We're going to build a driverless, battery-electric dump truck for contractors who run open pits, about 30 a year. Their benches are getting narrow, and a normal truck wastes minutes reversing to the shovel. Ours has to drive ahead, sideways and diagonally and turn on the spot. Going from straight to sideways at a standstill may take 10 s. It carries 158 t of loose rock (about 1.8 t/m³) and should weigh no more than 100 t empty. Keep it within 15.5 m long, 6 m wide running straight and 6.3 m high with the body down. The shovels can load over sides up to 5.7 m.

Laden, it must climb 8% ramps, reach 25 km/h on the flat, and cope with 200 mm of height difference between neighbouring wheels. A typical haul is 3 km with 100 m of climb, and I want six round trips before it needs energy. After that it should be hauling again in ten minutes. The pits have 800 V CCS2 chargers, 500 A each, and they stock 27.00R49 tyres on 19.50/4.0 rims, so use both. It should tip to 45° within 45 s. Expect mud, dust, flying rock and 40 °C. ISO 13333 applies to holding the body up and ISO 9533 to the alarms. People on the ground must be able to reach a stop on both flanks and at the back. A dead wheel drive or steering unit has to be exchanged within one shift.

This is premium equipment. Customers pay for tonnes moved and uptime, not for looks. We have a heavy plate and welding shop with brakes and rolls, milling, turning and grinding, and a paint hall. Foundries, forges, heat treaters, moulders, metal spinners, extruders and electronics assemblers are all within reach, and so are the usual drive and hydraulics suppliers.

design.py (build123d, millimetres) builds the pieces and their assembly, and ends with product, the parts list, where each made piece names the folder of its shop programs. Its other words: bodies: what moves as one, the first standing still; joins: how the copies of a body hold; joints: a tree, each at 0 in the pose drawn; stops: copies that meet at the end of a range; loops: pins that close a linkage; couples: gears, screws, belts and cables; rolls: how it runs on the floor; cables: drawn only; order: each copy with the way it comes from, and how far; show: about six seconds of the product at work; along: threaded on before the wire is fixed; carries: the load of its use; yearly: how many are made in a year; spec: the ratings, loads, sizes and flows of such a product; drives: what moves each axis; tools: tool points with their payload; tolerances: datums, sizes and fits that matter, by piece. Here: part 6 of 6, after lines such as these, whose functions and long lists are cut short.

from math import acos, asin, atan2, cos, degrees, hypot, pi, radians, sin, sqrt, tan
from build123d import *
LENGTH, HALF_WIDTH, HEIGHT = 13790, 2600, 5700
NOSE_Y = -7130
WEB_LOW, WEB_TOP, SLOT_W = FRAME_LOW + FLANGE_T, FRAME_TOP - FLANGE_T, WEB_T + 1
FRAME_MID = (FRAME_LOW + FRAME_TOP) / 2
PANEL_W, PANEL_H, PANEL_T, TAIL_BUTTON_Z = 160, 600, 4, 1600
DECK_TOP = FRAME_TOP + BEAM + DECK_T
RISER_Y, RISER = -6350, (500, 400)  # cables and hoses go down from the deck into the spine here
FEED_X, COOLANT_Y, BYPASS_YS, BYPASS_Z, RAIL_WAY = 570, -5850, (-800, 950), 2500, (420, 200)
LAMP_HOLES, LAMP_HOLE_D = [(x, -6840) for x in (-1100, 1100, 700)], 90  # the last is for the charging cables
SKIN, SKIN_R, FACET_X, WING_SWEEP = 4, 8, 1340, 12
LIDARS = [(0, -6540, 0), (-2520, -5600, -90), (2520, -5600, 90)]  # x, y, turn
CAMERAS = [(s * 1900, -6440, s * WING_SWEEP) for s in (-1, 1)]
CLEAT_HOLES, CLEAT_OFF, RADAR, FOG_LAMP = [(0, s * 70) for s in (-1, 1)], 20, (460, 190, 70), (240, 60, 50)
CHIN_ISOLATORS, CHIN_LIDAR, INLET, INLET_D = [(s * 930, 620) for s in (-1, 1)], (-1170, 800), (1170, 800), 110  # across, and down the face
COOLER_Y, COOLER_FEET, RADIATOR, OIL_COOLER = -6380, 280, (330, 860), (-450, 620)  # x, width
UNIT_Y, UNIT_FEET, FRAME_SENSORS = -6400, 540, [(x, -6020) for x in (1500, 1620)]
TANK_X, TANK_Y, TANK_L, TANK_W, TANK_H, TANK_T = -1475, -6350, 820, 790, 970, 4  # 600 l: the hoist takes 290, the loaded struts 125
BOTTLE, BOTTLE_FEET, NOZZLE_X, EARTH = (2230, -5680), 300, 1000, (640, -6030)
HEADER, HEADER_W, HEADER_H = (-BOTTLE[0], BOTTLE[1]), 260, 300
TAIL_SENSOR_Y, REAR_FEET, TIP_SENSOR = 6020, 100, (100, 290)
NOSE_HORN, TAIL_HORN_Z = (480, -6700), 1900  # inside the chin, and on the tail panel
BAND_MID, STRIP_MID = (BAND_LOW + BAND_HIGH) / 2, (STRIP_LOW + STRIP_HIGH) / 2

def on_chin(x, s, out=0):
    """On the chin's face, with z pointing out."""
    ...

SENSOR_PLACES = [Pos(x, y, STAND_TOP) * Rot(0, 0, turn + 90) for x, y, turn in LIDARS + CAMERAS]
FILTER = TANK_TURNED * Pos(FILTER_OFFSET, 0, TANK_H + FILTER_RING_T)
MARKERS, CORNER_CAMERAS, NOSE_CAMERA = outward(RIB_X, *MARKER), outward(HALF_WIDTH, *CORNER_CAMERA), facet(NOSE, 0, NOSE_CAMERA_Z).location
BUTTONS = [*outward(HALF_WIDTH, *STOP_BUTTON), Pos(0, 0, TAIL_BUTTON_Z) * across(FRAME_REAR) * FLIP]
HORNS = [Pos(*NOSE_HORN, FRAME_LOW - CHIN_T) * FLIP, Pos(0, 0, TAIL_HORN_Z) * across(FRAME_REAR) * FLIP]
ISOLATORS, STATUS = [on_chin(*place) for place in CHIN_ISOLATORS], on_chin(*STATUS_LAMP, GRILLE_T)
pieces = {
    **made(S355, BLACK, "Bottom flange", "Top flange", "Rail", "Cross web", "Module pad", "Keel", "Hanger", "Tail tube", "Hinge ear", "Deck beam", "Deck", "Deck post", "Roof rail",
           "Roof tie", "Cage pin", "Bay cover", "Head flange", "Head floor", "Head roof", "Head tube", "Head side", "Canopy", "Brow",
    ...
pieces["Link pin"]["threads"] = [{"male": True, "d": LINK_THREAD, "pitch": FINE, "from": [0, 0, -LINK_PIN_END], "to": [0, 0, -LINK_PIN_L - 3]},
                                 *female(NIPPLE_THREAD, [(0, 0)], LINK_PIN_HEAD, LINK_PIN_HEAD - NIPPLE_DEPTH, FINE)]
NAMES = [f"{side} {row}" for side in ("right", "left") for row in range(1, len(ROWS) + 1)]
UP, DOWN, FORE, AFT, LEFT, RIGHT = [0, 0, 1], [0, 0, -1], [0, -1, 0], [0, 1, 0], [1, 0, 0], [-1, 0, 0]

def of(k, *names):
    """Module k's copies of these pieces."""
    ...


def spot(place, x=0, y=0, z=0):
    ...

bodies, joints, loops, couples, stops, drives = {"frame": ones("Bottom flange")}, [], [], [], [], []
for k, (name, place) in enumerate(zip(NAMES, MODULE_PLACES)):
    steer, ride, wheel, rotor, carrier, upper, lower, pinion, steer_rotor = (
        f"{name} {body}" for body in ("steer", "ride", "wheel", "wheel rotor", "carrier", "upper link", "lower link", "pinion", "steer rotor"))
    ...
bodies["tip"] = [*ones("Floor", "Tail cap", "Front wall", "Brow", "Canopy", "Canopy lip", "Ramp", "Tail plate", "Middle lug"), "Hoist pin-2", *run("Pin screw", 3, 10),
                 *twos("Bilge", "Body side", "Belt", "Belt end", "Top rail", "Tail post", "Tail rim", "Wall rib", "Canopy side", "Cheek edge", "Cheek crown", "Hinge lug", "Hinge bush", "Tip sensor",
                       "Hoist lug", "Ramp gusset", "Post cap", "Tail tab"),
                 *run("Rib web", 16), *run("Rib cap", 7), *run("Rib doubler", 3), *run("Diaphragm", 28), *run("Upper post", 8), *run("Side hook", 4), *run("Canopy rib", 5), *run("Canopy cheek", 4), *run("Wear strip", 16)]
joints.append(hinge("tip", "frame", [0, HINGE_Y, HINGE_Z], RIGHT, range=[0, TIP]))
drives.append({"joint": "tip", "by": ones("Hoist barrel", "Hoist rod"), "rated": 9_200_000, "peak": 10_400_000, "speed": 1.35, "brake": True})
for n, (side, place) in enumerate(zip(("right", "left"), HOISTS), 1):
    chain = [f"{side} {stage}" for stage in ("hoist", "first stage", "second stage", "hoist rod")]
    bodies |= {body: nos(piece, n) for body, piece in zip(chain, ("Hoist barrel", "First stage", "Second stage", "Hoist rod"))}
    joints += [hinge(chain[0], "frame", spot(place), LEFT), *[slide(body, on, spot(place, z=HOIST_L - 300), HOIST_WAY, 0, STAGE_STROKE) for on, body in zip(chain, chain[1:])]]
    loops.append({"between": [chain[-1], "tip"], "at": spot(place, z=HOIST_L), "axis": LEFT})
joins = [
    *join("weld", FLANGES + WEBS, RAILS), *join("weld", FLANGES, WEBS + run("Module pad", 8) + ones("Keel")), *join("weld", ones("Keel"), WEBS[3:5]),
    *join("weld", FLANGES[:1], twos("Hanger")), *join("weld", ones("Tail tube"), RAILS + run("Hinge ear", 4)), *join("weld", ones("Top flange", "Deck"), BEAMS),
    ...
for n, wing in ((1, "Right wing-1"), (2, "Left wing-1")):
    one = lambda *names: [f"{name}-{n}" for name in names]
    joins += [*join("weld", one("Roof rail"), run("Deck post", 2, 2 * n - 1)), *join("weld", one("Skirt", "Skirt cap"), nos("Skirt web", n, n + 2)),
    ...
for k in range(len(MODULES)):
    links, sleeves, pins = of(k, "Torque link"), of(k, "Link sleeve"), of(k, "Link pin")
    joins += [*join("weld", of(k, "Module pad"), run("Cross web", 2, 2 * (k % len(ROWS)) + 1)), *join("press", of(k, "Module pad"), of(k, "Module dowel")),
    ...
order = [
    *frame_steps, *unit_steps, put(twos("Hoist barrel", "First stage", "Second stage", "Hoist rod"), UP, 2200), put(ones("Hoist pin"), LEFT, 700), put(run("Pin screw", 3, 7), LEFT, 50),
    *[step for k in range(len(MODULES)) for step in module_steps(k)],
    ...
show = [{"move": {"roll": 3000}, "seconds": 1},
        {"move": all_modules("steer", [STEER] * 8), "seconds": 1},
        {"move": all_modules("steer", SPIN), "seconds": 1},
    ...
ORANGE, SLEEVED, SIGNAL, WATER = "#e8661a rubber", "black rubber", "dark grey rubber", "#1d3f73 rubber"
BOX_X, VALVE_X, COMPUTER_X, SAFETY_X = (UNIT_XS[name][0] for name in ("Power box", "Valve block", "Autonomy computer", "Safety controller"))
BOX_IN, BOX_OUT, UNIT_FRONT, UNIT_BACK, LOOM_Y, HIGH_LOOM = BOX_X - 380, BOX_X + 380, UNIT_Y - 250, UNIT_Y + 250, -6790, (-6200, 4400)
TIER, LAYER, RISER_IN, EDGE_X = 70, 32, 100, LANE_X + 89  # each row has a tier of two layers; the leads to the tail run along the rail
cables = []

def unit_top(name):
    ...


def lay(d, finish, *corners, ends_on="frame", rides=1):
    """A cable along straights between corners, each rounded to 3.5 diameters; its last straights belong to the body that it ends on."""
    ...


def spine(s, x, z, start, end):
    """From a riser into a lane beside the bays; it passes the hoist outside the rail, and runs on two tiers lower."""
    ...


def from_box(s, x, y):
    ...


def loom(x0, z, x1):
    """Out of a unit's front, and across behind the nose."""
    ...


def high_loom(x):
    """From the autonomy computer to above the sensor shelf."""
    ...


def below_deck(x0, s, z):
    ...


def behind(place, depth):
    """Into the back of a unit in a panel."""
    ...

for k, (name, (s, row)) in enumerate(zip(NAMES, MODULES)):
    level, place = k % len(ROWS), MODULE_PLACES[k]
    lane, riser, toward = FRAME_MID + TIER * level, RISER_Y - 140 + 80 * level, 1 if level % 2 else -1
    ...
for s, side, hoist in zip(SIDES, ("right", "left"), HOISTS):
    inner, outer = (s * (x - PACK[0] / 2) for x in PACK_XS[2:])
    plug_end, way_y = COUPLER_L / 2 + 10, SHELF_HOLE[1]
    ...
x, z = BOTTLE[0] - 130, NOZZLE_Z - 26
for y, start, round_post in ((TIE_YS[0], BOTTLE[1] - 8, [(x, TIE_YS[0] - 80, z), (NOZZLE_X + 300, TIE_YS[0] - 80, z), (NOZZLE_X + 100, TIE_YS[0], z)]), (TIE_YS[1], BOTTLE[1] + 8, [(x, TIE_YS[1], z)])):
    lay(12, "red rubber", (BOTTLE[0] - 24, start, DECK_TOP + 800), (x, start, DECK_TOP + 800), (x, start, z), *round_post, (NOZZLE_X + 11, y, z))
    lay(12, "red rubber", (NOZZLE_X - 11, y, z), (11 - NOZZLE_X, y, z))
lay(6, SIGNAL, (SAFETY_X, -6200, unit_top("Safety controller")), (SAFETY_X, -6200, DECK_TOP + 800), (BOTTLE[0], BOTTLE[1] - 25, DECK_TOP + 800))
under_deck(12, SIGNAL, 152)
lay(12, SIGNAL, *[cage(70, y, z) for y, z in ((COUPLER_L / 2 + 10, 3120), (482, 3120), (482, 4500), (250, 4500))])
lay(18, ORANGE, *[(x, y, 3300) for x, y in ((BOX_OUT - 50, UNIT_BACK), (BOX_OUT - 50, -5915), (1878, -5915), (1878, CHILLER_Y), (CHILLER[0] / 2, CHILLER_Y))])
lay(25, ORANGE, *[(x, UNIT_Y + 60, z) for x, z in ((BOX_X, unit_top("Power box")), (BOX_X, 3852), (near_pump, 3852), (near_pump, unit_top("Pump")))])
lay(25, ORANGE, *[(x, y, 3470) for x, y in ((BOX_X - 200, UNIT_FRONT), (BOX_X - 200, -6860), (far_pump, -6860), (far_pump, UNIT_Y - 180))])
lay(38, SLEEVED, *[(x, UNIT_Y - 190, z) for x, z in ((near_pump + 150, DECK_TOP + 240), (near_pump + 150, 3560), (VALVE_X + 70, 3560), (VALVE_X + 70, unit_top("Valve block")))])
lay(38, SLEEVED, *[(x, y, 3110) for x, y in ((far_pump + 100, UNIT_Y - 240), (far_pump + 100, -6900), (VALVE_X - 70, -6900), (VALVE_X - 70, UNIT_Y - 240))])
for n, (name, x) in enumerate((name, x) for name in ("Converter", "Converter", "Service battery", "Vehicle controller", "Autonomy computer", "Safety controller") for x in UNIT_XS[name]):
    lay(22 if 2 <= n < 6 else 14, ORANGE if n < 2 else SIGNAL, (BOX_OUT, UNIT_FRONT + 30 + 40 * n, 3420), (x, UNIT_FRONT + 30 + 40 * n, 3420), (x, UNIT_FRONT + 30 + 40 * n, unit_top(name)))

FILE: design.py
for place, (x, *_) in zip(SENSOR_PLACES, LIDARS + CAMERAS):
    back = 65 if place in SENSOR_PLACES[:len(LIDARS)] else 40
    lay(8, SIGNAL, *high_loom(min(max(x, -2300), 2300)), *[spot(place, back + out, 0, 15) for out in (90, 0)])
lay(6, SIGNAL, *high_loom(0), *[spot(NOSE_CAMERA, z=z) for z in (-120, -20)])
lay(8, SIGNAL, *below_deck(COMPUTER_X, -1, 2050), *behind(on_chin(*CHIN_LIDAR), 20))
lay(6, SIGNAL, *below_deck(SAFETY_X, -1, 2040), *behind(STATUS, 20))
lay(8, SIGNAL, *loom(COMPUTER_X, 3150, 0), (0, LOOM_Y - 150, STRIP_MID), (0, NOSE_Y + SKIN + RADAR[2], STRIP_MID))
lay(12, SIGNAL, (BOX_IN, UNIT_Y - 200, 3500), (VALVE_X, UNIT_Y - 200, 3500), (VALVE_X, UNIT_Y - 200, unit_top("Valve block")))
y, z = RISER_Y + 165, FRAME_MID + 3 * TIER + 18
lay(10, SIGNAL, *from_box(1, EDGE_X, y), *spine(1, EDGE_X, z, y, TAIL_SENSOR_Y), (EDGE_X, TAIL_SENSOR_Y - 100, z - 2 * TIER), (250, TAIL_SENSOR_Y - 40, 2220), (80, TAIL_SENSOR_Y - 40, 2220))
lay(8, SIGNAL, (0, TAIL_SENSOR_Y, WEB_LOW), (0, TAIL_SENSOR_Y, TAIL_BUTTON_Z), spot(BUTTONS[2], z=-50))
lay(6, SIGNAL, *below_deck(SAFETY_X, 1, 2300), (*NOSE_HORN, 2300), spot(HORNS[0], z=-20))
lay(6, SIGNAL, (0, TAIL_SENSOR_Y, WEB_LOW), (0, TAIL_SENSOR_Y, TAIL_HORN_Z), spot(HORNS[1], z=-20))
lay(12, "#8fae2a rubber", (EARTH[0], UNIT_BACK, 3100), (*EARTH, 3100), (*EARTH, DECK_TOP + 6.4))
(x, y), cooler_side, (_, filter_y, filter_z) = LAMP_HOLES[0], OIL_COOLER[0] - OIL_COOLER[1] / 2, spot(FILTER, z=55)
lay(50, SLEEVED, (VALVE_X, UNIT_Y + 240, 3200), (VALVE_X, -5970, 3200), (VALVE_X, -5970, filter_z), (-1000, filter_y, filter_z), (TANK_X + 65, filter_y, filter_z))
lay(25, SLEEVED, (VALVE_X, UNIT_Y - 240, 3150), (VALVE_X, y - 15, 3150), (x, y - 15, 3150), (x, y - 15, 2020), (x, -6430, 1750), (cooler_side, -6430, 1750))
past_tank = TANK_X + TANK_L / 2 + 50
lay(25, SLEEVED, (cooler_side, -6430, 1850), (x, -6430, 1850), (x, y + 15, 2030), (x, y + 15, 3300), (past_tank, y + 15, 3600), (past_tank, y + 15, 3850), (past_tank, -6440, 3850),
    (past_tank, -6290, filter_z), (TANK_X, -6290, filter_z), (TANK_X, filter_y - 65, filter_z))
(x, y), z = HEADER, DECK_TOP + 45
lay(20, WATER, (x, y - HEADER_W / 2, z), (x, -5910, z), (0, -5910, z), (0, RISER_Y, z), (0, RISER_Y, 2200), (0, COOLANT_Y - 90, 2200), (0, COOLANT_Y - 90, 2040), (0, COOLER_Y + 90, 2040))

PAYLOAD_KG = 158_000
product = {
    "name": "Autonomous crab-walking mining dump truck", "yearly": 30, "pieces": pieces, "bodies": bodies, "joins": joins, "joints": joints, "stops": stops, "loops": loops, "couples": couples,
    "drives": drives, "tools": [{"on": "Floor-1", "at": [0, 1200, 3900], "payload_kg": PAYLOAD_KG}],
    "rolls": {"along": FORE, "wheels": [[f"{name} wheel", *of(k, "Tyre")] for k, name in enumerate(NAMES)]},
    "cables": cables, "order": order, "show": show, "tolerances": {"together": [["Module pad", "Head flange"]]},
    "carries": [{"on": ["Floor-1"], "newtons": PAYLOAD_KG * 9.81}],
    "spec": {"size": [2 * HALF_WIDTH, LENGTH, HEIGHT], "grams": 100_000_000, "volts": 800,
             "loads": [{"joint": f"{NAMES[0]} steer", "newton_metres": 60_000}, {"in": "Kingpost-1", "bar": 130}]}}
